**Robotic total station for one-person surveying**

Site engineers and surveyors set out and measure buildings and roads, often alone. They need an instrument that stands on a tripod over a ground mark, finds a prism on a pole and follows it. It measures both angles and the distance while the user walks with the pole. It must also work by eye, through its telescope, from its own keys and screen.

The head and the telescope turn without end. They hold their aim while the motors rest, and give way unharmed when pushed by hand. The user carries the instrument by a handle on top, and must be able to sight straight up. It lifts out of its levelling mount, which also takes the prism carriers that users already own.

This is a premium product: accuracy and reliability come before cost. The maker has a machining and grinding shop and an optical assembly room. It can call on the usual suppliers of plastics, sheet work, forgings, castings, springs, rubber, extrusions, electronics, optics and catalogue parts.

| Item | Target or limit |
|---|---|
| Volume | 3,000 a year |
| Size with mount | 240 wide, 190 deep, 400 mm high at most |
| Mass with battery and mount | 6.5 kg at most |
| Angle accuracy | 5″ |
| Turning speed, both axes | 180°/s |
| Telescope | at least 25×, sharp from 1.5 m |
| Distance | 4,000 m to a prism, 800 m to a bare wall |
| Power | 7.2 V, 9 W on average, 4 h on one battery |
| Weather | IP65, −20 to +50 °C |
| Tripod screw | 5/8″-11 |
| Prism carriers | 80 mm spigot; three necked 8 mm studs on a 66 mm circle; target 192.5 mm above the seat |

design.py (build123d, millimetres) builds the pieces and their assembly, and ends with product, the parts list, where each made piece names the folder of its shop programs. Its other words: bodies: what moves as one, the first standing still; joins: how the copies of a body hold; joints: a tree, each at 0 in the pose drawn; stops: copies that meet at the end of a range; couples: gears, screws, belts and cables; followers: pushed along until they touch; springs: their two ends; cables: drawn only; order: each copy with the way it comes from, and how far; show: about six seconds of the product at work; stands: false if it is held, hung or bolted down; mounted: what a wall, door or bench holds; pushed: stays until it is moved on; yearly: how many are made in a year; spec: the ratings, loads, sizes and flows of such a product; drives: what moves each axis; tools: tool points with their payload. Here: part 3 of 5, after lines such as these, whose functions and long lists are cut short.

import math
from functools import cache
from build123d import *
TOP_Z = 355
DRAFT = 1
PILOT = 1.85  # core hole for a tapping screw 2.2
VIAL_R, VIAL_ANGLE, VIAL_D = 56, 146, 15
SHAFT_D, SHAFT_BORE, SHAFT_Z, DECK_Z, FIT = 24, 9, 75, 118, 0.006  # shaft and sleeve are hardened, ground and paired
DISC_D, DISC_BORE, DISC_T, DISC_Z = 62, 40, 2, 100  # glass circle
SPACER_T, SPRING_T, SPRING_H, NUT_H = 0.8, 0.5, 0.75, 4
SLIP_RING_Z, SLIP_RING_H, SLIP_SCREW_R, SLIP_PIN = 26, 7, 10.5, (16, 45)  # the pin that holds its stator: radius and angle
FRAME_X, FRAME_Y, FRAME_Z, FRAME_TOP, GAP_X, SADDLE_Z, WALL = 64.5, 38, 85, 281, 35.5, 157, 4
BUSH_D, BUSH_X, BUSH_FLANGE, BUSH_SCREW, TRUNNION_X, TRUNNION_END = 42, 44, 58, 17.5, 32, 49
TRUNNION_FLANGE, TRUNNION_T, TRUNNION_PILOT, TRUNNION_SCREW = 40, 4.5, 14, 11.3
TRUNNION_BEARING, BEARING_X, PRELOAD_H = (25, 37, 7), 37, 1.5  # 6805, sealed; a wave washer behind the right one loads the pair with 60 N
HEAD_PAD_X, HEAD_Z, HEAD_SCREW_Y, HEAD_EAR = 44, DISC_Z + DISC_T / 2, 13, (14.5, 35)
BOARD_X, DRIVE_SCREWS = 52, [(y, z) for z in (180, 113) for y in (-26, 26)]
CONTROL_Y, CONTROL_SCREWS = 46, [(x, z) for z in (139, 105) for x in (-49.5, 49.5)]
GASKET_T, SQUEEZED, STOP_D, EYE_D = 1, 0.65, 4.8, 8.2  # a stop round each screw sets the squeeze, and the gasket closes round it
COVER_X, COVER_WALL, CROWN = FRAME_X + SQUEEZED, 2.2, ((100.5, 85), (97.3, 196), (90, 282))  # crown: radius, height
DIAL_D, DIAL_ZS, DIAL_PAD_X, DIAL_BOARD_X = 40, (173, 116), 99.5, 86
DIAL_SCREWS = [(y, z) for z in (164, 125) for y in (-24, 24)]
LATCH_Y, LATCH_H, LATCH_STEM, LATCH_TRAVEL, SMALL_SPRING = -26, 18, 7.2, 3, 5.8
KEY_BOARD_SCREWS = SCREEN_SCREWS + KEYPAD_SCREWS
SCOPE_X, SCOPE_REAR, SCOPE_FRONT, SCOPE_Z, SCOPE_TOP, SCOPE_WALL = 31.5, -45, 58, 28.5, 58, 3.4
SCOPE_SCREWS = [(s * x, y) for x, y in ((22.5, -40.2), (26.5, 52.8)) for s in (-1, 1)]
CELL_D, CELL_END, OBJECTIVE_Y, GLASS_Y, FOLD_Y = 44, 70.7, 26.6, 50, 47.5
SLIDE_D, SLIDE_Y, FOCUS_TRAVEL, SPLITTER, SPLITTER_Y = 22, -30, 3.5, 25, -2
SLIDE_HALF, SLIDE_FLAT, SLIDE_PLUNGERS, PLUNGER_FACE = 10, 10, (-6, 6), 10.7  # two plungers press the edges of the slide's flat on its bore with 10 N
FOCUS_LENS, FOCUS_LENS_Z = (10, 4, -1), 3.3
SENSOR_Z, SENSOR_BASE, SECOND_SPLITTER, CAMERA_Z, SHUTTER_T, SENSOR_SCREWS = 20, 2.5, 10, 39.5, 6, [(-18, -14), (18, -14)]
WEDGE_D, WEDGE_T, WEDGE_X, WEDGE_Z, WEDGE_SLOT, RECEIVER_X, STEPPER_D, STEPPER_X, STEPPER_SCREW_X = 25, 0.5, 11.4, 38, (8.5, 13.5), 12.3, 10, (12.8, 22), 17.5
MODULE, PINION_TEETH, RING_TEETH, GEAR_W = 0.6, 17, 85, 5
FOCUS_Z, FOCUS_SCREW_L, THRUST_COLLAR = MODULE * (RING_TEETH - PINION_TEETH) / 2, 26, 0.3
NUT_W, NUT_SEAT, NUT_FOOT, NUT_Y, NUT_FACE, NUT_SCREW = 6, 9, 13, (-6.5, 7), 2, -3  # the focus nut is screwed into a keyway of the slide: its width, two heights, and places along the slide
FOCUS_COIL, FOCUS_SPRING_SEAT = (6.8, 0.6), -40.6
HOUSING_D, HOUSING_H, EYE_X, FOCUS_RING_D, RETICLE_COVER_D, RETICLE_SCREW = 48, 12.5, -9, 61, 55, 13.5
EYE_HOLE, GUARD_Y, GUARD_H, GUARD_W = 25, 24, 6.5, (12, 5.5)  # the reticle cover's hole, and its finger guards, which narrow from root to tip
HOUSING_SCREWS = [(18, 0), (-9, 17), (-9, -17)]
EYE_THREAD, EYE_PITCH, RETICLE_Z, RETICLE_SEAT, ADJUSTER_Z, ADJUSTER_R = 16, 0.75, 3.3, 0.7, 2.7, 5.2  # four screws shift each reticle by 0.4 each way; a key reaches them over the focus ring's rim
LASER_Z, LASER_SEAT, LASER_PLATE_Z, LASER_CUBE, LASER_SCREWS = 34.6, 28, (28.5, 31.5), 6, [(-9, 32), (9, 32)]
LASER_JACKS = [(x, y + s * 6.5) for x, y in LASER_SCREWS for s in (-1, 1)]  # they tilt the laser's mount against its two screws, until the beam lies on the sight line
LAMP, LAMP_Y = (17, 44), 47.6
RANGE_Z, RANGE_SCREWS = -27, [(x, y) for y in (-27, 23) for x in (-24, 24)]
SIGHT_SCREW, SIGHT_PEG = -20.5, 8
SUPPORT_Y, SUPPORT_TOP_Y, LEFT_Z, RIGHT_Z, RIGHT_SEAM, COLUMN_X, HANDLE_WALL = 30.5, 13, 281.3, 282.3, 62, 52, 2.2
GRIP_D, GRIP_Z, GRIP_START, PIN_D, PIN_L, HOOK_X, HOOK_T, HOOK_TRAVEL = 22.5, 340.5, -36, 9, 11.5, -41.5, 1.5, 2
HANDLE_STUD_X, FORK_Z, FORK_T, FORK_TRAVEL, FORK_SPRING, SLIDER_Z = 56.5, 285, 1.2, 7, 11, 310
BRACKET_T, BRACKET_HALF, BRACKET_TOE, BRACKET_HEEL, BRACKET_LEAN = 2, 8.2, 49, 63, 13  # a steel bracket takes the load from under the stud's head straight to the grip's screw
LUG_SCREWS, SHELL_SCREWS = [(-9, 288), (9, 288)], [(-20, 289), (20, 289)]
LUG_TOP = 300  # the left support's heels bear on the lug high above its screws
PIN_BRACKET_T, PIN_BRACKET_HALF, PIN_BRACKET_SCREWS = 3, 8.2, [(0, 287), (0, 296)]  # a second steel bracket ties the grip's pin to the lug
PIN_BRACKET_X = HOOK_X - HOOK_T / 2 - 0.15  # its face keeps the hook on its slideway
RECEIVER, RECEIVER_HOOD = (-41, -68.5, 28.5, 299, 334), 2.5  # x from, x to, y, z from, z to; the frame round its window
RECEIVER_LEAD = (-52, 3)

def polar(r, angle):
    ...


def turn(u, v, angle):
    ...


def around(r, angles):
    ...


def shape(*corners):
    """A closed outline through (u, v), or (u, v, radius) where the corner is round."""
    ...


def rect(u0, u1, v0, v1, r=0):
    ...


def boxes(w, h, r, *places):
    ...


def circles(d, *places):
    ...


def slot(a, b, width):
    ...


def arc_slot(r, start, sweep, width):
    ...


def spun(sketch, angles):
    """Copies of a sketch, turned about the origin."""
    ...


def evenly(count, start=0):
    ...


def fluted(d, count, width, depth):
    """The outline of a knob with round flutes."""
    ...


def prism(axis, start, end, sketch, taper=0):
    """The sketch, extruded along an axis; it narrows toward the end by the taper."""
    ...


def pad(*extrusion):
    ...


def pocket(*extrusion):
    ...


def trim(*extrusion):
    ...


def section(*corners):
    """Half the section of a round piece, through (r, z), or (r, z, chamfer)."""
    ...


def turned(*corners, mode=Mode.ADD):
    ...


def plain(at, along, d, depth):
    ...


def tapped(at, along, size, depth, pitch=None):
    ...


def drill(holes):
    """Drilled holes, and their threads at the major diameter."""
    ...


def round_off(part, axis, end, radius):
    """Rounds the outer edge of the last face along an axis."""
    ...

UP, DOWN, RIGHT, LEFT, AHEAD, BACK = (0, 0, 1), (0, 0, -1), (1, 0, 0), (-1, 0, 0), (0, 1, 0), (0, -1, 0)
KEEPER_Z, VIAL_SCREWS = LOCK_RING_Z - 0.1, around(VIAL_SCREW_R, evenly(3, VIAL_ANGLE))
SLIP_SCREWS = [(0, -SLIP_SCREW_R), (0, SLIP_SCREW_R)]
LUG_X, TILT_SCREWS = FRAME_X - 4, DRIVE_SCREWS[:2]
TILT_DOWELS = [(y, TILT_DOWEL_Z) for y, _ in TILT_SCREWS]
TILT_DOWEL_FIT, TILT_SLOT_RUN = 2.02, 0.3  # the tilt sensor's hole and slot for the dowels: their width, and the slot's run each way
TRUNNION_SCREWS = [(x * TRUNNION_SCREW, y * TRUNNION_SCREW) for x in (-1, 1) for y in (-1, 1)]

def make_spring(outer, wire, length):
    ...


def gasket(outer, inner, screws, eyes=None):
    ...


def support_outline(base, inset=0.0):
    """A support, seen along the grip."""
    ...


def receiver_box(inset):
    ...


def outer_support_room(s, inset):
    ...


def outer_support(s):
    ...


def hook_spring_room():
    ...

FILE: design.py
def make_left_outer_support():
    within = outer_support_room(-1, 1)
    with BuildPart() as p:
        add(outer_support(-1))
        for at in SHELL_SCREWS:
            add(prism("X", -90, -FRAME_X, circles(5.2, at), 0.6) & within)
        pocket("X", -FRAME_X, -FRAME_X - 7.5, circles(PILOT, *SHELL_SCREWS), 0.6)
        tube = prism("X", -80, PIN_BRACKET_X - PIN_BRACKET_T - 0.15, circles(13.3, (0, GRIP_Z)) - circles(9.3, (0, GRIP_Z)), 0.7)  # backs the pin's bracket
        add((tube & within) + (tube & prism("X", -FRAME_X, -30, boxes(20, 20, 0, (0, GRIP_Z)))))
    return p.part


def make_right_outer_support():
    with BuildPart() as p:
        add(outer_support(1))
        sides = rect(-40, 40, SLIDER_Z - 12, GRIP_Z - 6)
        add(prism("X", RIGHT_SEAM + 14, RIGHT_SEAM, (support_outline(RIGHT_Z, 0.5) - support_outline(RIGHT_Z, 3.9)) & sides, 0.6) & outer_support_room(1, 1))
        pad("X", RIGHT_SEAM, RIGHT_SEAM - 1.5, (support_outline(RIGHT_Z, 2.35) - support_outline(RIGHT_Z, 3.7)) & rect(-40, 40, SLIDER_Z - 11, GRIP_Z - 7), 2)  # tongues locate it for welding
        pocket("X", 66, 85, rect(-8.5, 8.5, GRIP_Z + 1, GRIP_Z + 3.6, 0.6))  # slot for a tubular compass
    return p.part


@cache
def left_inner_room(inset):
    with BuildPart() as p:
        pad("X", -FRAME_X, GRIP_START - inset, support_outline(LEFT_Z, inset), DRAFT)
        if not inset:
            round_off(p, Axis.X, -1, 1.9)
        pad("X", -FRAME_X, RECEIVER[0] - inset, receiver_box(inset), DRAFT)
    return p.part


BUTTON_AT, HOOK_REST = (-45.2, GRIP_Z + 2.5), -1.45
HOOK_FACE = HOOK_X + HOOK_T / 2 + 0.05
BUTTON_HOLE, BUTTON_BROW = [slot((BUTTON_AT[0] - 3.5, BUTTON_AT[1]), (BUTTON_AT[0] + 3.5, BUTTON_AT[1]), width) for width in (5.4, 8)]


def support_notches():
    """For the frame's lug, the receiver's cable and the receiver's window."""
    return [prism("X", -FRAME_X, -LUG_X, rect(-14.3, 14.3, LEFT_Z - 1, LEFT_Z + 5), DRAFT), prism("X", -FRAME_X, RECEIVER_LEAD[0] + 2, boxes(3.2, 4.6, 0, (RECEIVER_LEAD[1], LEFT_Z + 1.3)), DRAFT),
            prism("X", -FRAME_X, RECEIVER[0] - 5, rect(RECEIVER[2] - 4, RECEIVER[2] + 1, RECEIVER[3] + 4.8, RECEIVER[4] - 4.8), 0.6)]


def make_left_inner_support():
    inside, within = GRIP_START - HANDLE_WALL + 0.5, left_inner_room(1)
    with BuildPart() as p:
        add(left_inner_room(0))
        add(left_inner_room(HANDLE_WALL), mode=Mode.SUBTRACT)
        pad("X", inside, HOOK_FACE, circles(13.4, (0, GRIP_Z)), DRAFT)  # takes the grip's pin
        add(hook_spring_room(), mode=Mode.SUBTRACT)
        add(prism("X", inside, HOOK_X - HOOK_T / 2, boxes(20, 1.5, 0, (-2, GRIP_Z - 7.2), (-2, GRIP_Z + 7.2)), 0.6) & within)  # the hook's slideway
        add(prism("X", inside, HOOK_X - 2, rect(5.6 + SMALL_SPRING, 16, GRIP_Z - 5.5, GRIP_Z + 5.5), 0.6) & within)  # seat of the hook's spring
        pocket("X", GRIP_START, HOOK_FACE, circles(PIN_D + 0.25, (0, GRIP_Z)), 0.6)
        for (y, z), width, end in (*[(at, 6.2, -LUG_X) for at in LUG_SCREWS], *[(at, 8.2, -FRAME_X) for at in SHELL_SCREWS]):
            add(prism("X", inside, end, slot((y, z), (y, LEFT_Z), width), 0.6) & within)
        for y, z in LUG_SCREWS:
            pad("X", inside, -LUG_X, rect(y - HANDLE_WALL / 2, y + HANDLE_WALL / 2, z, LUG_TOP - 0.5), 0.6)  # a heel on each boss
        pocket("X", -LUG_X, 10 - LUG_X, circles(2.5, *LUG_SCREWS), 0.6)
        add(support_notches(), mode=Mode.SUBTRACT)
        pocket("X", GRIP_START, 2.5 - FRAME_X, circles(5.1, *SHELL_SCREWS), 0.6)
        pocket("X", -FRAME_X, 3 - FRAME_X, circles(2.4, *SHELL_SCREWS))
        add(prism("Y", -13.5, -16.9, BUTTON_BROW & rect(-FRAME_X, 0, BUTTON_AT[1] - 0.5, TOP_Z), 3) - within)  # a brow guards the button
        pocket("Y", -20, -11, BUTTON_HOLE)
        pocket("X", GRIP_START, -59, shape((-28, 297), (-25.4, 298), (-20.3, 322), (-28, 322)), DRAFT)  # flat for a label
    return p.part


@cache
def right_inner_room(inset):
    foot, x = RIGHT_Z + 13 - inset, COLUMN_X + inset
    with BuildPart() as p:
        pad("X", RIGHT_SEAM, 30, support_outline(RIGHT_Z, inset), DRAFT)
        trim("Y", -40, 40, shape((GAP_X + 0.8 + inset, 275), (70, 275), (70, 360), (x, 360), (x, foot + 2, 7 + inset), (GAP_X + 2.5 + inset, foot, 4.5 - inset)))
        if not inset:
            fillet([e for e in p.edges() if e.center().X < COLUMN_X + 0.1 and abs(e.tangent_at().X) < 0.999 and (abs(e.tangent_at().Y) < 0.9 or e.center().Z > TOP_Z - 2 or e.center().Z < RIGHT_Z + 1)], 1.6)
    return p.part


SLIDER_Y, STUD_WAY = 1, 8
BRACKET_X, BRACKET_Z = COLUMN_X + HANDLE_WALL + 1.5, FORK_Z + FORK_T + 0.1
STUD_HEAD_Z = BRACKET_Z + BRACKET_T + 0.2


def stud_way():
    """The T-slot that the handle's stud slides through; it only guides."""
    return prism("X", RIGHT_SEAM, 34, rect(-STUD_WAY / 2, STUD_WAY / 2, RIGHT_Z - 1, STUD_HEAD_Z) + rect(-7.4, 7.4, STUD_HEAD_Z - 0.9, STUD_HEAD_Z + 3.3, 1.5), 0.6)


def make_right_inner_support():
    inside = COLUMN_X + HANDLE_WALL
    with BuildPart() as p:
        add(right_inner_room(0))
        add(right_inner_room(HANDLE_WALL), mode=Mode.SUBTRACT)
        for y in (-11, 11):
            pad("X", RIGHT_SEAM, 39.5, rect(y - 1.2, y + 1.2, FRAME_TOP - 0.2, RIGHT_Z + 1.5), 0.6)  # skid on the upright
        pad("X", 37.8, RIGHT_SEAM, rect(-12.2, -3, RIGHT_Z + 1.2, FORK_Z + 0.08), 0.6)
        pad("X", 37.8, RIGHT_SEAM, rect(3, 21, RIGHT_Z + 1.2, FORK_Z + 0.08), 0.6)  # the fork slides on this ledge
        pad("X", inside - 0.5, inside + 2.5, rect(-13, 17, SLIDER_Z + 4.1, SLIDER_Z + 5.6), 0.6)  # guides the fork's head
        pad("X", inside - 0.5, BRACKET_X, circles(16, (0, GRIP_Z)), 3)
        pocket("X", COLUMN_X, BRACKET_X, circles(6.4, (0, GRIP_Z)))
        add(stud_way(), mode=Mode.SUBTRACT)
        pocket("X", COLUMN_X, inside, slot((SLIDER_Y - 2, SLIDER_Z), (SLIDER_Y + 2 + FORK_TRAVEL, SLIDER_Z), 5.2))
        add(prism("X", 35, inside + 5, rect(13.3 + FORK_SPRING, 32, FORK_Z + 3, FORK_Z + 11), 0.6) & right_inner_room(1))  # seat of the fork's spring
    return p.part


def grip_section():
    flutes = around(GRIP_D / 2 + 5.8, [a for s in (-90, 90) for a in (-90 + s, -90 + s * 0.75, -90 + s * 0.5)])
    return circles(GRIP_D) - circles(12, *flutes) - spun(arc_slot(7, 30, 30, 4), evenly(4)) - circles(5)


GRIP_WASHER_T = 0.8
GRIP_L = COLUMN_X - GRIP_START - 0.2 - GRIP_WASHER_T
GRIP_HOLES = [tapped((0, 0, 0), UP, 6, 12), tapped((0, 0, GRIP_L), DOWN, 6, 13)]


def make_grip():
    with BuildPart() as p:
        pad("Z", 0, GRIP_L, grip_section())
        drill(GRIP_HOLES)
    return p.part


def make_grip_washer():
    with BuildPart() as p:
        pad("Z", 0, GRIP_WASHER_T, circles(GRIP_D + 2.5) - circles(6.2))
    return p.part


def make_grip_pin():
    groove, r = GRIP_START + 0.2 - HOOK_X, PIN_D / 2
    with BuildPart() as p:
        turned((0, -9), (3, -9, 0.6), (3, -2), (2.3, -2), (2.3, 0), (r, 0), (r, groove - 0.95), (3.25, groove - 0.95), (3.25, groove + 0.95), (r, groove + 0.95), (r, PIN_L, 1.8), (0, PIN_L))
    return p.part


def make_hook():
    """Lies as (y, z) about the grip's pin: the button's tang at the front, the spring's behind."""
    z = BUTTON_AT[1] - GRIP_Z
    with BuildPart() as p:
        pad("Z", 0, HOOK_T, rect(-10.2, 5.6, -6.3, 6.3, 1) + rect(-15.6, -10, z - 1.2, z + 1.2) + rect(5, 7.6, -1.1, 1.1) + boxes(SMALL_SPRING - HOOK_TRAVEL + 1, 2, 0, *[(5.1 + (SMALL_SPRING - HOOK_TRAVEL) / 2, s * 4) for s in (-1, 1)]))
        pocket("Z", 0, HOOK_T, slot((HOOK_REST, 0), (HOOK_REST - HOOK_TRAVEL + 0.6, 0), PIN_D + 0.4))
    return p.part


def make_release_button():
    with BuildPart() as p:
        pad("Z", 0, 4, slot((-3.5, 0), (3.5, 0), 5), DRAFT)
        round_off(p, Axis.Z, -1, 1)
        pocket("Z", 0, 2.6, boxes(HOOK_T + 0.1, 2.5, 0, (HOOK_X - BUTTON_AT[0], 0)) + boxes(5.6, 2.5, 0.8, (-1.2, 0)))
    return p.part


FORK_X, FORK_LEG = COLUMN_X + HANDLE_WALL + 0.15, (8.5, 13.5)


def fork_leg():
    """The fork's upright leg, as (y, z)."""
    z = FORK_Z + 2 * FORK_T
    return (shape((FORK_LEG[0], z), (FORK_LEG[1], z), (13.5, 300), (10, SLIDER_Z + 4, 1), (SLIDER_Y - 13, SLIDER_Z + 4, 1), (SLIDER_Y - 13, SLIDER_Z - 2, 1), (8.5, SLIDER_Z - 9))
            + rect(13, 16.5, FORK_Z + 5.6, FORK_Z + 8.4) - circles(2.4, (SLIDER_Y, SLIDER_Z)))


def fork_blade():
    """The fork's blade, as (x, y); the stud's neck pushes it aside by its ramp."""
    x, root = HANDLE_STUD_X, FORK_X + 2 * FORK_T
    return shape((x - 5, -1.2, 0.8), (x + 6.5, -1.2, 0.8), (x + 6.5, 13.5, 1), (root, 13.5), (root, 7), (x - 10.4, 7, 1), (x - 10.4, 4.5, 1)) - slot((x, 0), (x, -5), 7.4)


def make_fork():
    x, z = FORK_X + 2 * FORK_T, FORK_Z + 2 * FORK_T
    with BuildPart() as p:
        pad("Z", FORK_Z, FORK_Z + FORK_T, fork_blade())
        pad("Y", *FORK_LEG, (circles(4 * FORK_T, (x, z)) - circles(2 * FORK_T, (x, z))) & rect(FORK_X, x, FORK_Z, z))
        pad("X", FORK_X, FORK_X + FORK_T, fork_leg())
    return p.part


def make_slider():
    """Its Z points at the telescope and its X to the front; its tail wraps round the support's flank."""
    slope = (SUPPORT_Y - SUPPORT_TOP_Y) / (TOP_Z - RIGHT_Z)
    low, high = [SLIDER_Y - SUPPORT_Y + (SLIDER_Z + z - RIGHT_Z) * slope - 0.4 for z in (-7, 7)]
    tail = [(low - 1.4, -7, 0.6), (high - 1.4, 7, 0.6)]
    with BuildPart() as p:
        pad("Z", 0, 3, shape(*tail, (10, 7, 5), (10, -7, 5)), 3)
        round_off(p, Axis.Z, -1, 0.5)
        pocket("Y", -8, 8, shape((low - 3, 1.2), (high, 1.3), (-4, 3.1), (low - 3, 3.1)))
        pad("Z", 0, -7, shape(*tail, (high, 7), (low, -7)), DRAFT)
        pad("Z", 3, 3.8, boxes(1.4, 11, 0.6, (-2.5, 0), (1, 0), (4.5, 0)), 8)
        pad("Z", 0, COLUMN_X - 0.05 - FORK_X, slot((-2, 0), (2, 0), 5))
        pocket("Z", COLUMN_X - 0.05 - FORK_X, 2.2, circles(PILOT))
    return p.part


BRACKET_TOP = GRIP_Z + 7
BRACKET_CORNER = BRACKET_HEEL + BRACKET_T / math.tan(math.radians(45 - BRACKET_LEAN / 2))  # where the inner faces of foot and leg meet
BRACKET_KNEE = BRACKET_Z + BRACKET_T + (BRACKET_CORNER - BRACKET_X) / math.tan(math.radians(BRACKET_LEAN))
BRACKET_SLOT = slot((HANDLE_STUD_X, 0), (BRACKET_TOE - STUD_WAY, 0), STUD_WAY)


def make_handle_bracket():
    """Its forked foot lies under the stud's head; it is set there with a feeler of 0.2 while the grip's screw is tightened."""
    t, lean = BRACKET_T, math.radians(BRACKET_LEAN)
    inner = [(BRACKET_TOE, BRACKET_Z + t), (BRACKET_CORNER, BRACKET_Z + t, t), (BRACKET_X, BRACKET_KNEE, 2 * t), (BRACKET_X, BRACKET_TOP)]
    outer = [(BRACKET_X + t, BRACKET_TOP), (BRACKET_X + t, BRACKET_KNEE + t * math.tan(lean / 2), t), (2 * BRACKET_CORNER - BRACKET_HEEL, BRACKET_Z, 2 * t), (BRACKET_TOE, BRACKET_Z)]
    with BuildPart() as p:
        pad("Y", -BRACKET_HALF, BRACKET_HALF, shape(*inner, *outer))
        pocket("Z", BRACKET_Z, BRACKET_Z + t, BRACKET_SLOT)
        pocket("X", BRACKET_X, BRACKET_X + t, circles(6.6, (0, GRIP_Z)))
    return p.part


def make_pin_bracket():
    """It reaches over the frame's lug to the grip's pin, and is pushed down on the pin while its screws are tightened."""
    t, half, foot, head = PIN_BRACKET_T, PIN_BRACKET_HALF, -FRAME_X, PIN_BRACKET_X
    end, low, top = FRAME_TOP + 2, LUG_TOP + 1.5, GRIP_Z + 8
    high, step = low + head - foot, t * math.tan(math.radians(22.5))  # between foot and head it leans by 45 degrees
    with BuildPart() as p:
        pad("Y", -half, half, shape((foot, end), (foot, low, t), (head, high, 2 * t), (head, top), (head - t, top), (head - t, high + step, t), (foot - t, low + step, 2 * t), (foot - t, end)))
        pocket("X", foot, foot - t, circles(7, *LUG_SCREWS) + circles(3.6, *PIN_BRACKET_SCREWS))  # clears the lug screws' heads
        pocket("X", head, head - t, circles(PIN_D + 0.25, (0, GRIP_Z)) + rect(0, half + 1, GRIP_Z - 1.8, GRIP_Z + 1.8))  # open for the hook's spring
    return p.part


def make_handle_stud():
    low, high = 1, STUD_HEAD_Z - FRAME_TOP
    with BuildPart() as p:
        turned((0, -7.5), (2.5, -7.5, 0.5), (2.5, -1.6), (1.9, -1.6), (1.9, 0), (5.5, 0), (5.5, low), (3.5, low), (3.5, high), (6.5, high), (6.5, high + 2.5, 1), (0, high + 2.5))
        pocket("Z", high + 1.5, high + 2.5, rect(-7, 7, -0.5, 0.5))
    return p.part


# Telescope

TUBE_START, TRAY = SPLITTER_Y + SPLITTER / 2 + 0.8, (SPLITTER / 2 + 0.8, SPLITTER_Y - SPLITTER / 2 - 0.8, -SPLITTER / 2)  # the splitter's tray: half width, rear wall, floor
FOCUS_SLOT = rect(-NUT_W / 2 - 0.6, NUT_W / 2 + 0.6, SLIDE_Y + NUT_Y[0] - FOCUS_TRAVEL, SLIDE_Y + NUT_Y[1] + FOCUS_TRAVEL, 0.6)  # its ends stop the nut


def scope_outline(inset=0.0):
    return rect(inset - SCOPE_X, SCOPE_X - inset, SCOPE_REAR + 0.4 + inset, SCOPE_FRONT - inset, max(5 - inset, 2))


def up_and_down(sketch, reach, taper=DRAFT):
    """Drafted both ways from the parting at z = 0."""
    return prism("Z", 0, -reach, sketch, taper) + prism("Z", 0, reach, sketch, taper)


def front_bore():
    return prism("Y", SCOPE_FRONT, TUBE_START + 3, circles(CELL_D - 0.5), 0.6) + prism("Y", TUBE_START + 3, TUBE_START - 0.6, circles(SPLITTER + 1), DRAFT)


def rear_bore():
    return prism("Y", SCOPE_REAR - 1, TRAY[1] + 0.6, circles(SLIDE_D - 0.5), 0.6)


@cache
def telescope_casting():
    with BuildPart() as p:
        add(up_and_down(scope_outline(), SCOPE_Z, 0.7))
        add(prism("X", -40, 40, circles(TRUNNION_FLANGE + 1)) & up_and_down(boxes(2 * TRUNNION_X + 1.4, 50, 0), SCOPE_Z))
        pad("Y", SCOPE_REAR + 1.5, SCOPE_REAR - 0.5, circles(54))
        for s in (-1, 1):
            pocket("Z", s * SCOPE_Z, s * 1.5, scope_outline(SCOPE_WALL + 0.3), 1.5)
            for x, y in SCOPE_SCREWS:
                pad("Z", 0, s * SCOPE_Z, slot((x, y), (math.copysign(26.9, x), y), EYE_D + 0.2), 0.7)
            pad("Z", 0, s * 16, boxes(5.4, 32, 2, (-28, 0), (28, 0)), DRAFT)
        for start, end, d in ((SCOPE_REAR + 2, TRAY[1], SLIDE_D + 6), (TUBE_START, SCOPE_FRONT - 2, CELL_D + 6)):
            add(prism("Y", start, end, circles(d)) & up_and_down(rect(-30, 30, start, end), SCOPE_Z))
        pad("Z", 0, TRAY[2] - 2.5, rect(-TRAY[0] - 3, TRAY[0] + 3, TRAY[1] - 2.5, TUBE_START + 2, 2), 2)
        for x, y in LASER_SCREWS:
            pad("Z", 19, LASER_SEAT, boxes(8, 19, 3, (x, y)), 2)
        pad("Z", 1, SENSOR_Z, circles(7.6, *SENSOR_SCREWS), DRAFT)
        for x, y in RANGE_SCREWS:
            pad("Z", -1, RANGE_Z, slot((x, y), (x * 1.15, y), 6.6), DRAFT)
        for x, z in HOUSING_SCREWS:
            for end in (z + math.copysign(4, z),) if z else (-4, 4):
                pad("Z", 0, end, rect(x - 4, x + 4, SCOPE_REAR + 2, SCOPE_REAR + 8, 1.5), DRAFT)
        pocket("Z", 16, TRAY[2], rect(-TRAY[0], TRAY[0], TRAY[1], TUBE_START, 1), DRAFT)
        pocket("Z", 2, -2, boxes(8, 12, 2, (-20.5, 0), (20.5, 0)))  # ways for the cables
        pocket("Z", 15, 9, FOCUS_SLOT)
        add([front_bore(), rear_bore()], mode=Mode.SUBTRACT)
    return p.part


TELESCOPE_HOLES = [*[tapped((x, y, s * SCOPE_Z), (0, 0, -s), 2.5, 6.5) for s in (-1, 1) for x, y in SCOPE_SCREWS],
                   *[tapped((s * TRUNNION_X, *at), (-s, 0, 0), 2.5, 7.5) for s in (-1, 1) for at in TRUNNION_SCREWS],
                   *[plain((s * TRUNNION_X, 0, 0), (-s, 0, 0), SHAFT_BORE, 11) for s in (-1, 1)],
                   *[tapped((x, SCOPE_REAR, z), AHEAD, 2.5, 6) for x, z in HOUSING_SCREWS], {**plain((0, SCOPE_REAR, FOCUS_Z), AHEAD, 5, 6), "reamed": True},
                   *[tapped((*at, LASER_SEAT), DOWN, 2.5, 5.2) for at in LASER_SCREWS], *[tapped((*at, SENSOR_Z), DOWN, 2.5, 6) for at in SENSOR_SCREWS],
                   *[tapped((*at, RANGE_Z), UP, 2.5, 6) for at in RANGE_SCREWS],
                   plain((0, FOLD_Y, CELL_D / 2 + 3), DOWN, 4, 6)]


def make_telescope_body():
    with BuildPart() as p:
        add(telescope_casting())
        pocket("Y", SCOPE_FRONT, OBJECTIVE_Y - 3, circles(CELL_D))
        pocket("Y", SCOPE_REAR - 1, TRAY[1] + 1, circles(SLIDE_D))
        pocket("Y", SCOPE_REAR, SCOPE_REAR - 1, circles(56))
        for s in (-1, 1):
            pocket("X", s * TRUNNION_X, s * (TRUNNION_X + 1), circles(TRUNNION_FLANGE + 2))
            pocket("X", s * TRUNNION_X, s * (TRUNNION_X - 2.5), circles(TRUNNION_PILOT))
        drill(TELESCOPE_HOLES)
    return p.part


@cache
def scope_cover_room(inset):
    rear, front, top = SCOPE_REAR + 0.75 + inset, SCOPE_FRONT - 0.35 - inset, SCOPE_TOP - inset
    with BuildPart() as p:
        pad("Z", SCOPE_Z + SQUEEZED, SCOPE_TOP + 2, rect(0.35 + inset - SCOPE_X, SCOPE_X - 0.35 - inset, -60, 70), 1.5)
        trim("X", -40, 40, shape((rear, SCOPE_Z), (front, SCOPE_Z), (front - 2, SCOPE_Z + 14 - inset * 0.3, 20), (front - 13 + inset * 0.4, top, 9 - inset), (rear + 8 - inset * 0.2, top, 9 - inset), (rear + 1.5, SCOPE_Z + 12, 40)))
        fillet([e for e in p.edges() if abs(e.center().X) > 25 and e.center().Z > SCOPE_Z + 2], 4.6 - inset)
    return p.part


SCOPE_COVER_HOLES = [plain((LAMP[0], SCOPE_FRONT - 1, LAMP[1]), BACK, 8, 10)]


@cache
def scope_cover_moulding():
    with BuildPart() as p:
        add(scope_cover_room(0))
        add(scope_cover_room(2), mode=Mode.SUBTRACT)
        add(prism("Z", SCOPE_TOP, SCOPE_Z + SQUEEZED, boxes(10, 10, 4.2, *[(x * 1.02, y + math.copysign(0.5, y)) for x, y in SCOPE_SCREWS]), 0.6) & scope_cover_room(1))
        pad("Z", SCOPE_Z + SQUEEZED, SCOPE_Z, circles(STOP_D, *SCOPE_SCREWS))
        pocket("Z", SCOPE_TOP, SCOPE_Z + 3.2, circles(5.5, *SCOPE_SCREWS), 0.6)
        pocket("Z", SCOPE_Z, SCOPE_Z + 4, circles(2.9, *SCOPE_SCREWS))
        pad("Z", SCOPE_TOP - 1, SCOPE_TOP - 7, circles(4.8, (0, SIGHT_SCREW)), DRAFT)
        pocket("Z", SCOPE_TOP, SCOPE_TOP - 6, circles(PILOT, (0, SIGHT_SCREW)))
        pocket("Z", SCOPE_TOP, SCOPE_TOP - 1.2, circles(3.1, (0, SIGHT_PEG)))
    return p.part


def make_telescope_cover():
    with BuildPart() as p:
        add(scope_cover_moulding())
        drill(SCOPE_COVER_HOLES)
    return p.part


def make_telescope_gasket():
    return gasket(scope_outline(0.4), scope_outline(3.2), SCOPE_SCREWS, [slot((x, y), (x * 1.3, y), EYE_D - 0.4) for x, y in SCOPE_SCREWS])


def sight_bore():
    return prism("Y", -16, 15.2, circles(5, (0, 4.1)), 0.6)


def make_sight():
    with BuildPart() as p:
        pad("Z", 0, 7.4, rect(-3.8, 3.8, -16, 15, 0.6), DRAFT)
        pad("Z", 0, 1.1, rect(-3.4, 3.4, SIGHT_SCREW - 3.4, -15, 2), DRAFT)
        pad("Z", 0, -1, circles(3, (0, SIGHT_PEG)))
        add(sight_bore(), mode=Mode.SUBTRACT)
        pocket("Z", 0, 1.6, circles(2.4, (0, SIGHT_SCREW)))
    return p.part


OBJECTIVE_CELL_HOLES = [plain((0, -CELL_D / 2, FOLD_Y), AHEAD, 4, 4)]


def make_objective_cell():
    """Its Z is the telescope's Y; a gauge pin through the beam's hole clocks it while it is bonded."""
    r, start = CELL_D / 2 - 0.02, OBJECTIVE_Y - 3
    with BuildPart() as p:
        turned((19.4, start), (r, start, 0.5), (r, SCOPE_FRONT), (23.5, SCOPE_FRONT), (23.5, CELL_END, 0.8), (21.5, CELL_END, 0.4), (21.5, SCOPE_FRONT + 3), (20.55, SCOPE_FRONT + 2), (20.55, GLASS_Y),
               (20.04, GLASS_Y), (20.04, OBJECTIVE_Y), (19.4, OBJECTIVE_Y))
        drill(OBJECTIVE_CELL_HOLES)
    return p.part


def make_lens_spacer():
    """Sets the air gap behind the objective's front lens"""
    r = SPACER_BORE / 2
    return make_ring(OBJECTIVE_D - 0.05, SPACER_BORE, OBJECTIVE_GAP + sag(OBJECTIVE_R1, r) - sag(FRONT_LENS_R2, r))


LASER_PLATE, LASER_BLOCK = rect(-12.5, 12.5, 23, 51, 1.5), (5, FOLD_Y - 1.5 * LASER_CUBE)  # the block that holds the laser: its half width, and where it ends
LASER_MOUNT_HOLES = [*[plain((*at, LASER_PLATE_Z[1]), DOWN, 2.9, 4) for at in LASER_SCREWS], *[tapped((*at, LASER_PLATE_Z[1]), DOWN, 2.5, 4) for at in LASER_JACKS],
                     plain((0, 23, LASER_Z), AHEAD, 6.1, 16.5), plain((0, FOLD_Y, LASER_PLATE_Z[1]), DOWN, 4, 4)]


def make_laser_mount():
    """The laser lies in its block; the two cubes are bonded before it on the plate."""
    half, end = LASER_BLOCK
    with BuildPart() as p:
        pad("Z", *LASER_PLATE_Z, LASER_PLATE)
        pad("Z", LASER_PLATE_Z[1], LASER_Z + 5, rect(-half, half, 23, end))
        drill(LASER_MOUNT_HOLES)
    return p.part


CHEEK_GAP, CHEEK_T, SENSOR_X = SECOND_SPLITTER + 0.2, 3.4, (-7, 21.5)
STEPPER_SCREWS, WEDGE_FLOOR = [(STEPPER_SCREW_X, SPLITTER_Y + s * (CHEEK_GAP + CHEEK_T) / 2) for s in (-1, 1)], WEDGE_Z - WEDGE_D / 2 - 0.5
SENSOR_BLOCK_HOLES = [*[plain((*at, SENSOR_Z + SENSOR_BASE), DOWN, 3.4, 4) for at in SENSOR_SCREWS], plain((0, SPLITTER_Y, SENSOR_Z + SENSOR_BASE), DOWN, 9.5, 4),
                      *[tapped((*at, CAMERA_Z), DOWN, 1.6, 4.2) for at in STEPPER_SCREWS]]


def sensor_block_outline():
    (left, right), half, rear = SENSOR_X, CHEEK_GAP / 2 + CHEEK_T, SENSOR_SCREWS[0][1] - 3.6
    return shape((-right, rear, 3), (right, rear, 3), (right, SPLITTER_Y + half), (left, SPLITTER_Y + half), (left, SPLITTER_Y - half, 3.2), (-right, SPLITTER_Y - half, 3))


def make_sensor_block():
    """Splitter, shutter and receiver lie between its cheeks, the camera and the wedge's stepper on them; its wide holes let it be shifted on to the sight line"""
    with BuildPart() as p:
        pad("Z", SENSOR_Z, SENSOR_Z + SENSOR_BASE, sensor_block_outline())
        pad("Z", SENSOR_Z + SENSOR_BASE, CAMERA_Z, boxes(SENSOR_X[1] - SENSOR_X[0], CHEEK_T, 0, *[(sum(SENSOR_X) / 2, SPLITTER_Y + s * (CHEEK_GAP + CHEEK_T) / 2) for s in (-1, 1)]))
        pocket("Z", WEDGE_FLOOR, CAMERA_Z, rect(*WEDGE_SLOT, SPLITTER_Y - WEDGE_D / 2, SPLITTER_Y + WEDGE_D / 2))
        drill(SENSOR_BLOCK_HOLES)
    return p.part


FOCUS_SLIDE_HOLES = [tapped((0, -NUT_SEAT, NUT_SCREW), AHEAD, 2.5, 6.2), *[{**plain((0, SLIDE_D / 2, z), BACK, 4, 8.5), "reamed": True} for z in SLIDE_PLUNGERS]]


def make_focus_slide():
    r, seat, bore = SLIDE_D / 2 - 0.025, FOCUS_LENS_Z - FOCUS_LENS[1], FOCUS_LENS[0] / 2 + 0.03
    with BuildPart() as p:
        turned((4.2, -SLIDE_HALF), (r, -SLIDE_HALF, 0.4), (r, SLIDE_HALF, 0.4), (bore, SLIDE_HALF), (bore, seat), (4.2, seat))
        pocket("Z", -SLIDE_HALF, SLIDE_HALF, rect(-6, 6, -SLIDE_D, -SLIDE_FLAT) + rect(-NUT_W / 2, NUT_W / 2, -SLIDE_D, -NUT_SEAT))
        drill(FOCUS_SLIDE_HOLES)
    return p.part


FOCUS_NUT_HOLES = [tapped((0, NUT_FACE, FOCUS_Z), AHEAD, 4, 7), plain((0, NUT_SCREW, NUT_FOOT), DOWN, 2.7, 5)]
FOCUS_SPRING = SLIDE_Y + NUT_FACE - FOCUS_SPRING_SEAT


def focus_nut_outline():
    """As (x, z): the key that lies in the slide, and the head that seats the spring."""
    half = [(NUT_W / 2 - 0.015, NUT_SEAT), (NUT_W / 2 - 0.015, FOCUS_Z - 5.4, 4), (4, FOCUS_Z - 2.4, 4), (4, FOCUS_Z + 4, 2)]
    return shape(*half, *[(-c[0], *c[1:]) for c in half[::-1]])


def make_focus_nut():
    with BuildPart() as p:
        pad("Y", *NUT_Y, focus_nut_outline())
        pocket("Y", NUT_Y[0], NUT_FACE, rect(-5, 5, NUT_FOOT, FOCUS_Z + 5))
        drill(FOCUS_NUT_HOLES)
    return p.part


def make_focus_spring():
    return make_spring(*FOCUS_COIL, FOCUS_SPRING)


def pinion_outline():
    pitch_r = MODULE * PINION_TEETH / 2
    base = pitch_r * math.cos(math.radians(20))
    involute = lambda r: math.degrees(math.sqrt(max(r * r / base**2 - 1, 0)) - math.acos(min(base / r, 1)))
    half = lambda r: 90 / PINION_TEETH - math.degrees(0.05 / pitch_r) + involute(pitch_r) - involute(r)
    radii, root = (base, pitch_r + 0.1, pitch_r + MODULE), pitch_r - 1.25 * MODULE
    with BuildSketch() as tooth:
        with BuildLine():
            flanks = [ThreePointArc(*[polar(r, s * half(r)) for r in radii]) for s in (-1, 1)]
            Line(flanks[0] @ 1, flanks[1] @ 1)
            Polyline(flanks[0] @ 0, polar(root - 0.3, -half(base)), polar(root - 0.3, half(base)), flanks[1] @ 0)
        make_face()
    return circles(2 * root) + spun(tooth.sketch, evenly(PINION_TEETH))


def make_focus_screw():
    """Its Z is the telescope's Y, from the body's rear face."""
    with BuildPart() as p:
        turned((0, -THRUST_COLLAR), (3.8, -THRUST_COLLAR), (3.8, 0), (2.48, 0), (2.48, 1.3), (1.65, 1.3), (1.65, 2.6), (2.48, 2.6), (2.48, 4),  # journal, grooved for an O-ring
               (1.5, 4), (1.5, 5.6), (2, 5.6), (2, FOCUS_SCREW_L, 0.4), (0, FOCUS_SCREW_L))
        pad("Z", -GEAR_W, -THRUST_COLLAR, pinion_outline())
    return p.part


PRISM_HOUSING_HOLES = [*[h for x, z in HOUSING_SCREWS for h in (plain((x, -z, -HOUSING_H), UP, 2.9, HOUSING_H + 1.5), {**plain((x, -z, -HOUSING_H), UP, 5, HOUSING_H - 3.2), "flat": True})],
                       *[tapped((0, s * RETICLE_SCREW, -HOUSING_H), UP, 2, 4.5) for s in (-1, 1)], {**plain((EYE_X, 0, -HOUSING_H), UP, 12, 7), "reamed": True}]
PRISM_ROOM, PRISM_DEPTH, PINION_ROOM = rect(-15, 7, -8, 8, 3.1), 9.5, slot((0, -FOCUS_Z), (0, -30), 12.4)


def make_prism_housing():
    """Its Z is the telescope's Y, from the body's rear face; its flange is the focus ring's journal, and keeps the ring on."""
    r, shoulder = RETICLE_COVER_D / 2 + 0.1, -GEAR_W - 0.4
    with BuildPart() as p:
        turned((0, -HOUSING_H), (r, -HOUSING_H, 0.4), (r, shoulder, 0.3), (HOUSING_D / 2, shoulder), (HOUSING_D / 2, 0, 0.4), (0, 0))
        pocket("Z", 0, -PRISM_DEPTH, PRISM_ROOM)
        pocket("Z", 0, -GEAR_W - 0.1, PINION_ROOM)
        drill(PRISM_HOUSING_HOLES)
    return p.part


def make_focus_ring():
    """Its Z runs back from the body; the inner teeth turn the focus screw."""
    r, lean, half = MODULE * RING_TEETH / 2, math.tan(math.radians(20)), math.pi * MODULE / 4 + 0.06
    tip, root = r - 0.75 * MODULE, r + 1.25 * MODULE
    gap = [(tip, -half - (r - tip) * lean), (root, -half + (root - r) * lean), (root, half - (root - r) * lean), (tip, half + (r - tip) * lean)]
    with BuildPart() as p:
        pad("Z", 0.3, 14.5, fluted(FOCUS_RING_D, 30, 4.4, 0.7), 0.7)
        turned((0, 0.3), (31, 0.3, 2.8), (31, 14.5, 1.8), (0, 14.5), mode=Mode.INTERSECT)
        pocket("Z", 14.5, GEAR_W + 0.2, circles(RETICLE_COVER_D + 0.7), 0.7)
        pocket("Z", 0, GEAR_W + 1, shape(*[turn(*c, a) for a in evenly(RING_TEETH, 90) for c in gap]))
    return p.part


def make_reticle_cover():
    """Its Z runs back from the body; it lifts off over the eyepiece and bares the adjusting screws."""
    top, (root, tip) = HOUSING_H + 2.6, GUARD_W
    wedge = shape((1 - root / 2, top), (1 + root / 2, top), (1 + tip / 2, top + GUARD_H, 1), (1 - tip / 2, top + GUARD_H, 1))
    with BuildPart() as p:
        pad("Z", HOUSING_H, top, circles(RETICLE_COVER_D), 0.7)
        round_off(p, Axis.Z, -1, 0.8)
        for s in (-1, 1):
            add(prism("Z", top, top + GUARD_H, boxes(root + 1, 3, 1.2, (1, s * GUARD_Y)), 4) & prism("Y", -30, 30, wedge))
        pocket("Z", top, HOUSING_H, circles(EYE_HOLE, (EYE_X, 0)) + circles(2.4, (0, RETICLE_SCREW), (0, -RETICLE_SCREW)))
        pocket("Z", top, top - 1.4, circles(4.4, (0, RETICLE_SCREW), (0, -RETICLE_SCREW)))
        pocket("Z", top, top - 0.6, circles(27, (EYE_X, 0)))
    return p.part


EYE_CELL_Z, EYE_CELL_BORE = 4.6, 6.4
EYE_BAND_D, EYE_BAND_H, EYE_RING_Z = 23.4, 1.8, 2.6  # the finely knurled band before the ring, and where the ring starts
ADJUSTER_ANGLES = evenly(4, 45)
EYEPIECE_TUBE_HOLES = [tapped((*polar(10.5, a), ADJUSTER_Z), (*polar(-1, a), 0), 1.6, 5.6) for a in ADJUSTER_ANGLES]


def make_eyepiece_tube():
    """Its Z runs out to the eye; it holds the reticle's cell between four screws."""
    with BuildPart() as p:
        turned((3.5, -3), (5.98, -3, 0.3), (5.98, 0), (10.5, 0, 0.3), (10.5, 4, 0.2), (7.4, 4), (7.4, 5.3), (EYE_THREAD / 2, 5.3), (EYE_THREAD / 2, 9, 0.5), (5.7, 9), (5.7, RETICLE_SEAT), (3.5, RETICLE_SEAT))
        drill(EYEPIECE_TUBE_HOLES)
    return p.part


def make_reticle_cell():
    """The adjusting screws bear on its cone, and so press it on its seat"""
    top = RETICLE_Z + 1.5
    with BuildPart() as p:
        turned((3.2, RETICLE_SEAT), (ADJUSTER_R + 0.1, RETICLE_SEAT), (ADJUSTER_R + 0.1, ADJUSTER_Z - 1.2), (ADJUSTER_R - 0.3, ADJUSTER_Z + 1.2), (ADJUSTER_R - 0.3, top), (4.03, top), (4.03, RETICLE_Z), (3.2, RETICLE_Z))
    return p.part

def make_eyepiece_cell():
    with BuildPart() as p:
        turned((EYE_THREAD / 2, 0), (EYE_BAND_D / 2, 0, 0.3), (EYE_BAND_D / 2, EYE_BAND_H, 0.3), (9.75, EYE_BAND_H), (9.75, 9, 0.4), (2.5, 9, 0.5), (2.5, 8.3), (4.03, 8.3), (4.03, EYE_CELL_BORE), (EYE_THREAD / 2, EYE_CELL_BORE))
    return p.part


EYE_RING_BORE = 19.42  # pressed on the cell's knurl


def eyepiece_ring_moulding():
    with BuildPart() as p:
        pad("Z", EYE_RING_Z, 9.4, fluted(23.8, 18, 2.6, 0.5), 0.8)
        turned((0, EYE_RING_Z), (12, EYE_RING_Z), (12, 9.4, 1.1), (0, 9.4), mode=Mode.INTERSECT)
        pocket("Z", EYE_RING_Z, 9.4, circles(EYE_RING_BORE - 0.3), 0.6)
        pocket("Z", 9.4, 9, circles(EYE_RING_BORE + 0.3), 5)  # the boring tool runs out here
    return p.part


def make_eyepiece_ring():
    with BuildPart() as p:
        add(eyepiece_ring_moulding())
        pocket("Z", EYE_RING_Z, 9.4, circles(EYE_RING_BORE))
    return p.part


# Circuit boards

BOARD_T = 1.6
SOCKETS = {  # where the plugs go in, on each board
    "control": {"drive": (-37.6, 137), "keys": (-23.1, 137), "base": (-9.7, 137), "telescope": (2.7, 137), "elevation heads": (11.6, 137), "receiver": (19, 137), "usb": (27.9, 137),
                "battery": (39.8, 137), "right head": (-40, 105), "tilt": (-29, 105), "left head": (40, 105), "antenna": (30, 105)},
    "drive": {"control": (13.5, 150), "azimuth": (27, 126), "elevation": (-27, 167), "dials": (13.5, 143)},
    "dial": {"drive": (-18, 108.5)}, "key": {"control": (10, 60), "screen": (-10, 85.5)},
    "range": {"control": (8, -4), "camera": (8.5, 4), "receiver": (-11, 4), "echo": (-3, 4), "laser": (-11, -3), "shutter": (-14, -11), "upper lamp": (-12, 12), "tracker": (12, 12), "lower lamp": (14, 22),
              "attenuator": (-13, -26.5), "monitor": (-5.5, 23)},
}


def board_outline(name):
    """Outline and screw holes of each board, seen from the side of its parts."""
    if name == "control":
        return rect(-53, 53, 97.8, 144.2, 2), [(-x, z) for x, z in CONTROL_SCREWS], 2.7
    if name == "drive":
        return shape((-31, 108, 2), (31, 108, 2), (31, 136, 1), (23, 136, 2), (23, 156, 2), (31, 156, 1), (31, 185, 2), (-31, 185, 2)), DRIVE_SCREWS, 2.7
    if name == "dial":
        return rect(-28.5, 28.5, 104, 185, 2), DIAL_SCREWS, 2.4
    if name == "range":
        return rect(-27.5, 27.5, -31, 27, 2) - boxes(20, 14, 2, (-27.5, 0), (27.5, 0)), RANGE_SCREWS, 2.7
    return (shape((-57, 4, 1), (29.5, 4, 1), (29.5, 10.5, 1), (40.2, 10.5, 1), (40.2, 4, 1), (79.8, 4, 1), (79.8, 11, 1), (87, 11, 1), (87, 91, 1), (82.7, 91, 1), (79.5, 94.2, 1), (79.5, 98.6, 1), (46, 98.6, 1),
                  (41.5, 91, 1), (41.5, 83.5, 1), (29.5, 83.5, 1), (29.5, 90, 1), (-57, 90, 1), (-57, 82.5, 1), (-64.3, 82.5, 1), (-64.3, 11.5, 1), (-57, 11.5, 1)), KEY_BOARD_SCREWS, 2.4)


def board(name):
    outline, holes, d = board_outline(name)
    with BuildPart() as p:
        pad("Z", 0, BOARD_T, outline - circles(d, *holes))
    return p.part


def make_control_board():
    return board("control")


def make_drive_board():
    return board("drive")


def make_dial_board():
    with BuildPart() as p:
        add(board("dial"))
        pocket("Z", 0, BOARD_T, circles(1, *[(x, y + z) for x, y in ENCODER_PINS for z in DIAL_ZS]))
        for x, z in [(s * ENCODER_LUG, z) for s in (-1, 1) for z in DIAL_ZS]:
            pocket("Z", 0, BOARD_T, slot((x, z - 0.65), (x, z + 0.65), 1.5))
    return p.part


def make_range_board():
    return board("range")


def make_key_board():
    return board("key")


# Standard parts and bought units

@cache
def make_cap_screw(d, length):
    head, key = {2: (3.8, 1.5), 2.5: (4.5, 2), 3: (5.5, 2.5), 6: (10, 5)}[d]
    with BuildPart() as p:
        turned((0, -length), (d / 2, -length, 0.12 * d), (d / 2, 0), (head / 2, 0), (head / 2, d, 0.1 * d), (0, d))
        pocket("Z", d, 0.45 * d, shape(*around(key / math.sqrt(3), evenly(6))))
    return p.part


@cache
def make_pan_screw(d, length):
    head, high = {1.6: (3.2, 1.3), 2: (4, 1.6), 2.2: (4.2, 1.8), 2.5: (5, 2.1), 2.9: (5.5, 2.4), 3: (5.6, 2.4)}[d]
    tip = [(0.1 * d, -length), (d / 2, 0.8 * d - length)] if d in (2.2, 2.9) else [(d / 2, -length, 0.12 * d)]
    with BuildPart() as p:
        revolve(section((0, -length), *tip, (d / 2, 0), (head / 2, 0), (head / 2, 0.45 * high), (0.42 * head, 0.8 * high), (0.29 * head, high), (0, high)), Axis.Z)
        pocket("Z", high, 0.45 * high, spun(boxes(0.55 * head, 0.2 * d, 0), (0, 90)))
    return p.part


@cache
def make_set_screw(d, length):
    with BuildPart() as p:
        turned((0, -length), (d / 2, -length, 0.12 * d), (d / 2, 0), (0, 0))
        pocket("Z", 0, -0.45 * d, shape(*around(d / 2 / math.sqrt(3), evenly(6))))
    return p.part


@cache
def make_ring(outer, bore, height):
    with BuildPart() as p:
        pad("Z", 0, height, circles(outer) - circles(bore) if bore else circles(outer))
    return p.part


@cache
def make_block(w, d, h, r=0):
    with BuildPart() as p:
        pad("Z", 0, h, boxes(w, d, r))
    return p.part


@cache
def make_o_ring(bore, cord):
    with BuildPart() as p:
        Torus((bore + cord) / 2, cord / 2)
    return p.part


@cache
def make_dowel(d, length):
    with BuildPart() as p:
        turned((0, 0), (d / 2, 0, 0.1 * d), (d / 2, length, 0.1 * d), (0, length))
    return p.part


def make_grooved_pin():
    with BuildPart() as p:
        turned((0, 0), (1.04, 0), (1.04, 5), (1, 6), (1, 12, 0.25), (0, 12))
    return p.part


def make_insert():
    """Heat-set: its knurl, 3.9 across, melts into the wall and is left off"""
    with BuildPart() as p:
        pad("Z", 0, -4, circles(3.5) - circles(2.5))
    return p.part


def make_lens(d, edge, crown_height):
    """Flat behind; a negative crown is hollow."""
    with BuildPart() as p:
        with BuildSketch(Plane.XZ):
            with BuildLine():
                Polyline((0, edge + crown_height), (0, 0), (d / 2, 0), (d / 2, edge))
                TangentArc((0, edge + crown_height), (d / 2, edge), tangent=(1, 0))
            make_face()
        revolve(axis=Axis.Z)
    return p.part


def make_fold_prism(a):
    with BuildPart() as p:
        pad("Y", -a / 2, a / 2, shape((-a / 2, -a / 2), (a / 2, -a / 2), (a / 2, a / 2)))
    return p.part


def make_lamp():
    with BuildPart() as p:
        add(make_lens(7.9, 8, 1))
        pad("Z", 0, 1.2, circles(9))
    return p.part


def make_shutter():
    """Its blade opens either the window or the reference fibre's port to the receiver."""
    with BuildPart() as p:
        pad("X", 0, SHUTTER_T, rect(-5, 5, 0, 14) - circles(5, (0, SECOND_SPLITTER / 2)))
    return p.part


STEPPER_SHAFT, STEPPER_EAR = 1.5, 0.6


def make_stepper():
    """Its bracket lies on the sensor block's cheeks."""
    axis = (SPLITTER_Y, WEDGE_Z)
    with BuildPart() as p:
        pad("X", *STEPPER_X, circles(STEPPER_D, axis))
        pad("Z", CAMERA_Z, CAMERA_Z + STEPPER_EAR, slot(*STEPPER_SCREWS, 4) - circles(1.8, *STEPPER_SCREWS))
        pocket("X", STEPPER_X[0], STEPPER_X[1] - 1, circles(STEPPER_SHAFT + 0.02, axis))
    return p.part


def make_disc_spring():
    with BuildPart() as p:
        turned((6.1, 0), (12.5, SPRING_H - SPRING_T), (12.5, SPRING_H), (6.1, SPRING_T))
    return p.part


WAVE_WASHER = (36.6, 31, 0.4)  # outside, bore and sheet


def make_wave_washer():
    outer, bore, sheet = WAVE_WASHER
    rise = (PRELOAD_H - sheet) / 2
    edges = [Edge.make_spline([(*polar(d / 2, a), rise + rise * math.cos(math.radians(3 * a))) for a in evenly(36)], periodic=True) for d in (bore, outer)]
    with BuildPart() as p:
        extrude(Face.make_surface_from_curves(*edges), sheet, dir=UP)
    return p.part


SLIP_RING_HOLES = [tapped((*at, SLIP_RING_H), DOWN, 2, 4.6) for at in SLIP_SCREWS]


def make_slip_ring_stator():
    with BuildPart() as p:
        pad("Z", 0, SLIP_RING_H, circles(25) - circles(16.1))
        pad("Z", 0, 1.5, spun(rect(11, SLIP_PIN[0] + 2, -3, 3, 1) - slot((SLIP_PIN[0] - 0.5, 0), (SLIP_PIN[0] + 3, 0), 2.05), SLIP_PIN[1:]))  # forked tab against turning
        drill(SLIP_RING_HOLES)
    return p.part


# Ball plungers, as their data sheets give them: body's diameter and length, ball, stroke, and the driver's slot
STOP_PLUNGER, SLIDE_PLUNGER = (5, 12, 3, 0.9, 0.8), (4.05, 5, 3, 0.8, 0)


def make_plunger_body(d, length, ball, stroke, slot_width):
    r, lip = ball / 2, 0.06 * ball
    mouth = math.sqrt(r * r - (r - stroke - lip) ** 2) + 0.02  # rolled in, keeps the ball
    with BuildPart() as p:
        turned((0, -length), (d / 2, -length, 0.08 * d), (d / 2, 0, 0.04 * d), (mouth, 0), (mouth, -lip), (r + 0.05, -lip), (r + 0.05, -0.7 * length), (0, -0.7 * length))
        if slot_width:
            pocket("Z", -length, 0.9 - length, boxes(2 * d, slot_width, 0))
    return p.part


def make_plunger_ball(ball):
    """Its crown is at z = 0."""
    with BuildPart() as p:
        with Locations((0, 0, -ball / 2)):
            Sphere(ball / 2)
    return p.part


def make_azimuth_head():
    with BuildPart() as p:
        pad("X", 26, HEAD_PAD_X, boxes(18.6, 14.6, 1, (0, HEAD_Z)))
        pad("X", HEAD_PAD_X, HEAD_PAD_X + 2, boxes(33, 14.6, 2, (0, HEAD_Z)) - circles(2.9, (-HEAD_SCREW_Y, HEAD_Z), (HEAD_SCREW_Y, HEAD_Z)))
        pocket("X", 25, DISC_D / 2 + 0.8, boxes(20, DISC_T + 1.4, 0, (0, HEAD_Z)))
    return p.part


def make_elevation_head():
    """It reads the circle from one side, 0.7 over the glass."""
    y, r = HEAD_EAR
    with BuildPart() as p:
        pad("Z", 0, 5, rect(26, 39, -10, 10, 1))
        pad("Z", 0, 2.5, slot((r, -y), (r, y), 7) - circles(2.9, (r, -y), (r, y)))
    return p.part


def make_tilt_sensor():
    """One dowel locates it in a round hole; the other clocks it in a slot that points at that hole."""
    hole, (y, z) = TILT_DOWELS
    with BuildPart() as p:
        pad("X", -42, -62, rect(-16, 16, 174.5, 194, 2))
        pad("X", -BOARD_X, -BOARD_X - 2, slot(*TILT_SCREWS, 8) + [slot(*pair, 7) for pair in zip(TILT_SCREWS, TILT_DOWELS)] - circles(2.9, *TILT_SCREWS))
        pocket("X", -BOARD_X, -BOARD_X - 2, circles(TILT_DOWEL_FIT, hole) + slot((y - TILT_SLOT_RUN, z), (y + TILT_SLOT_RUN, z), TILT_DOWEL_FIT))
    return p.part


def make_base_socket():
    with BuildPart() as p:
        turned((0, -9), (5, -9, 0.4), (5, 0), (6, 0), (6, 10, 0.4), (4, 10), (4, 4), (0, 4))
    return p.part


def make_antenna():
    with BuildPart() as p:
        revolve(Plane.XZ * shape((0, -10), (2.5, -10), (2.5, 0), (4.6, 0), (4.6, 9), (4, 10), (4.6, 11), (4.6, 13), (4, 14), (4.6, 15), (4.8, 18), (3.9, 51, 3.2), (0, 51)), Axis.Z)
    return p.part


def make_receiver():
    face = RECEIVER[2] + 0.1
    with BuildPart() as p:
        pad("Y", 12, RECEIVER[2] - HANDLE_WALL - 0.45, rect(0.2 - FRAME_X, RECEIVER[0] - 3, RECEIVER[3] + 3.5, RECEIVER[4] - 3.5, 1))
        pad("Y", 20, face, rect(0.2 - FRAME_X, RECEIVER[0] - 5.05, RECEIVER[3] + 5.05, RECEIVER[4] - 5.05, 1))
        pad("Y", face, face + RECEIVER_HOOD, rect(RECEIVER[1] + 0.5, RECEIVER[0] - 0.5, RECEIVER[3] + 2.5, RECEIVER[4] - 2.5, 4))
        round_off(p, Axis.Y, -1, 1)
        pocket("Y", face + RECEIVER_HOOD, face + 0.5, rect(RECEIVER[1] + 3.5, RECEIVER[0] - 3.5, RECEIVER[3] + 5.5, RECEIVER[4] - 5.5, 2), 20)
    return p.part


VIAL_HOLES = [tapped((*at, 0), UP, 2, 3.4) for at in VIAL_SCREWS]


def make_vial():
    with BuildPart() as p:
        turned((0, 0), (VIAL_D / 2 + 0.05, 0), (VIAL_D / 2 + 0.05, 7.6, 0.4), (5.5, 7.6), (5.5, 7.2), (0, 7.2))
        drill(VIAL_HOLES)
    return p.part


def make_flanged_block(w, d, h, wall=COVER_WALL):
    """A socket that is bonded into a window, up to its flange."""
    with BuildPart() as p:
        pad("Z", -h, 0, boxes(w, d, 0.5))
        pad("Z", -h, -wall, boxes(w + 2, d + 2, 0.5))
    return p.part


THRUST_BORE = 30  # bore of the shaft washer
THRUST_OD = 47  # outside diameter of the housing washer
THRUST_H = 11  # height
THRUST_HB = 32  # bore of the housing washer, clear of the shaft
THRUST_R = 0.6  # smallest corner radius of the washers
THRUST_BALL = 6.35  # ball diameter
THRUST_N = 17  # balls


def thrust_helper(bore, outside):
    with BuildPart() as washer:
        Cylinder(outside / 2, (THRUST_H - 0.55 * THRUST_BALL) / 2, align=(Align.CENTER, Align.CENTER, Align.MIN))
        Cylinder(bore / 2, THRUST_H, mode=Mode.SUBTRACT)
        fillet(washer.edges().filter_by(GeomType.CIRCLE).group_by(Axis.Z)[0], THRUST_R)
        with Locations((0, 0, THRUST_H / 2 + 0.02 * THRUST_BALL - 0.02)):
            Torus((THRUST_BORE + THRUST_OD) / 4, 0.52 * THRUST_BALL, mode=Mode.SUBTRACT)  # the groove that the balls run in
    return washer.part


def make_thrust_housing_washer():
    return thrust_helper(THRUST_HB, THRUST_OD)


def make_thrust_balls():
    with BuildPart() as balls:
        Cylinder((THRUST_BORE + THRUST_OD) / 4 + 0.58 * THRUST_BALL, 0.35 * THRUST_BALL)  # the cage
        Cylinder((THRUST_BORE + THRUST_OD) / 4 - 0.58 * THRUST_BALL, THRUST_H, mode=Mode.SUBTRACT)
        with PolarLocations((THRUST_BORE + THRUST_OD) / 4, THRUST_N):
            Sphere(THRUST_BALL / 2)
    return Pos(0, 0, THRUST_H / 2) * balls.part


def make_thrust_shaft_washer():
    return Location((0, 0, THRUST_H), (180, 0, 0)) * thrust_helper(THRUST_BORE, THRUST_OD - 0.2)


ENCODER_W = 12  # body width
ENCODER_DEEP = 12  # body length, across the row of pins
ENCODER_H = 6.5  # from the board to the seat behind the panel
ENCODER_BUSH = 7  # bush's thread, 0.75 pitch
ENCODER_BUSH_L = 5  # bush's length
ENCODER_SHAFT = 6  # shaft's diameter
ENCODER_SHAFT_L = 15  # shaft's end above the seat
ENCODER_FLAT = 4.5  # shaft across its flat
ENCODER_FLAT_L = 7  # flat's length
ENCODER_PINS = [(-2.5, -7.5), (0, -7.5), (2.5, -7.5)]  # pins' places: A, C, B
ENCODER_LUG = 5.6  # holding lugs' distance from the axis, along x


def make_encoder_body():
    down = (Align.CENTER, Align.CENTER, Align.MAX)
    with BuildPart() as body:
        Box(ENCODER_W - 0.8, ENCODER_DEEP, ENCODER_H, align=down)
        chamfer(body.edges().filter_by(Axis.Z), 0.8)
        Box(ENCODER_W, 9, 1, align=down)  # the steel frame, folded down at both sides
        with Locations(*[(s * (ENCODER_W / 2 - 0.3), 0, 0) for s in (-1, 1)]):
            Box(0.6, 5, ENCODER_H - 1, align=down)
        with Locations(*[(s * ENCODER_LUG, 0, -ENCODER_H + 2) for s in (-1, 1)]):
            Box(0.6, 2.1, 5, align=down)  # lugs through the board
        for x, y in ENCODER_PINS:
            side = math.copysign(1, y)
            with Locations((x, y - side * 1.3, -ENCODER_H + 1.5)):
                Box(0.8, 3, 0.4)
            with Locations((x, y, -ENCODER_H + 1.7)):
                Box(0.8, 0.4, 5.2, align=down)
        Cylinder(ENCODER_BUSH / 2, ENCODER_BUSH_L, align=(Align.CENTER, Align.CENTER, Align.MIN))
        chamfer(body.edges().group_by(Axis.Z)[-1], 0.4)
        with Locations((0, 0, -3)):
            Cylinder(2.55, ENCODER_BUSH_L + 3, align=(Align.CENTER, Align.CENTER, Align.MIN), mode=Mode.SUBTRACT)
    return body.part


def make_encoder_shaft():
    up, shoulder = (Align.CENTER, Align.CENTER, Align.MIN), ENCODER_BUSH_L + 0.55
    with BuildPart() as shaft:
        with Locations((0, 0, -2.4)):
            Cylinder(2.5, shoulder + 3, align=up)  # the neck that runs in the bush
        with Locations((0, 0, shoulder)):
            Cylinder(ENCODER_SHAFT / 2, ENCODER_SHAFT_L - shoulder, align=up)
        chamfer(shaft.edges().group_by(Axis.Z)[-1], 0.5)
        with Locations((0, ENCODER_FLAT - ENCODER_SHAFT / 2, ENCODER_SHAFT_L - ENCODER_FLAT_L)):
            Box(ENCODER_SHAFT, ENCODER_SHAFT, ENCODER_FLAT_L, align=(Align.CENTER, Align.MIN, Align.MIN), mode=Mode.SUBTRACT)
    return shaft.part
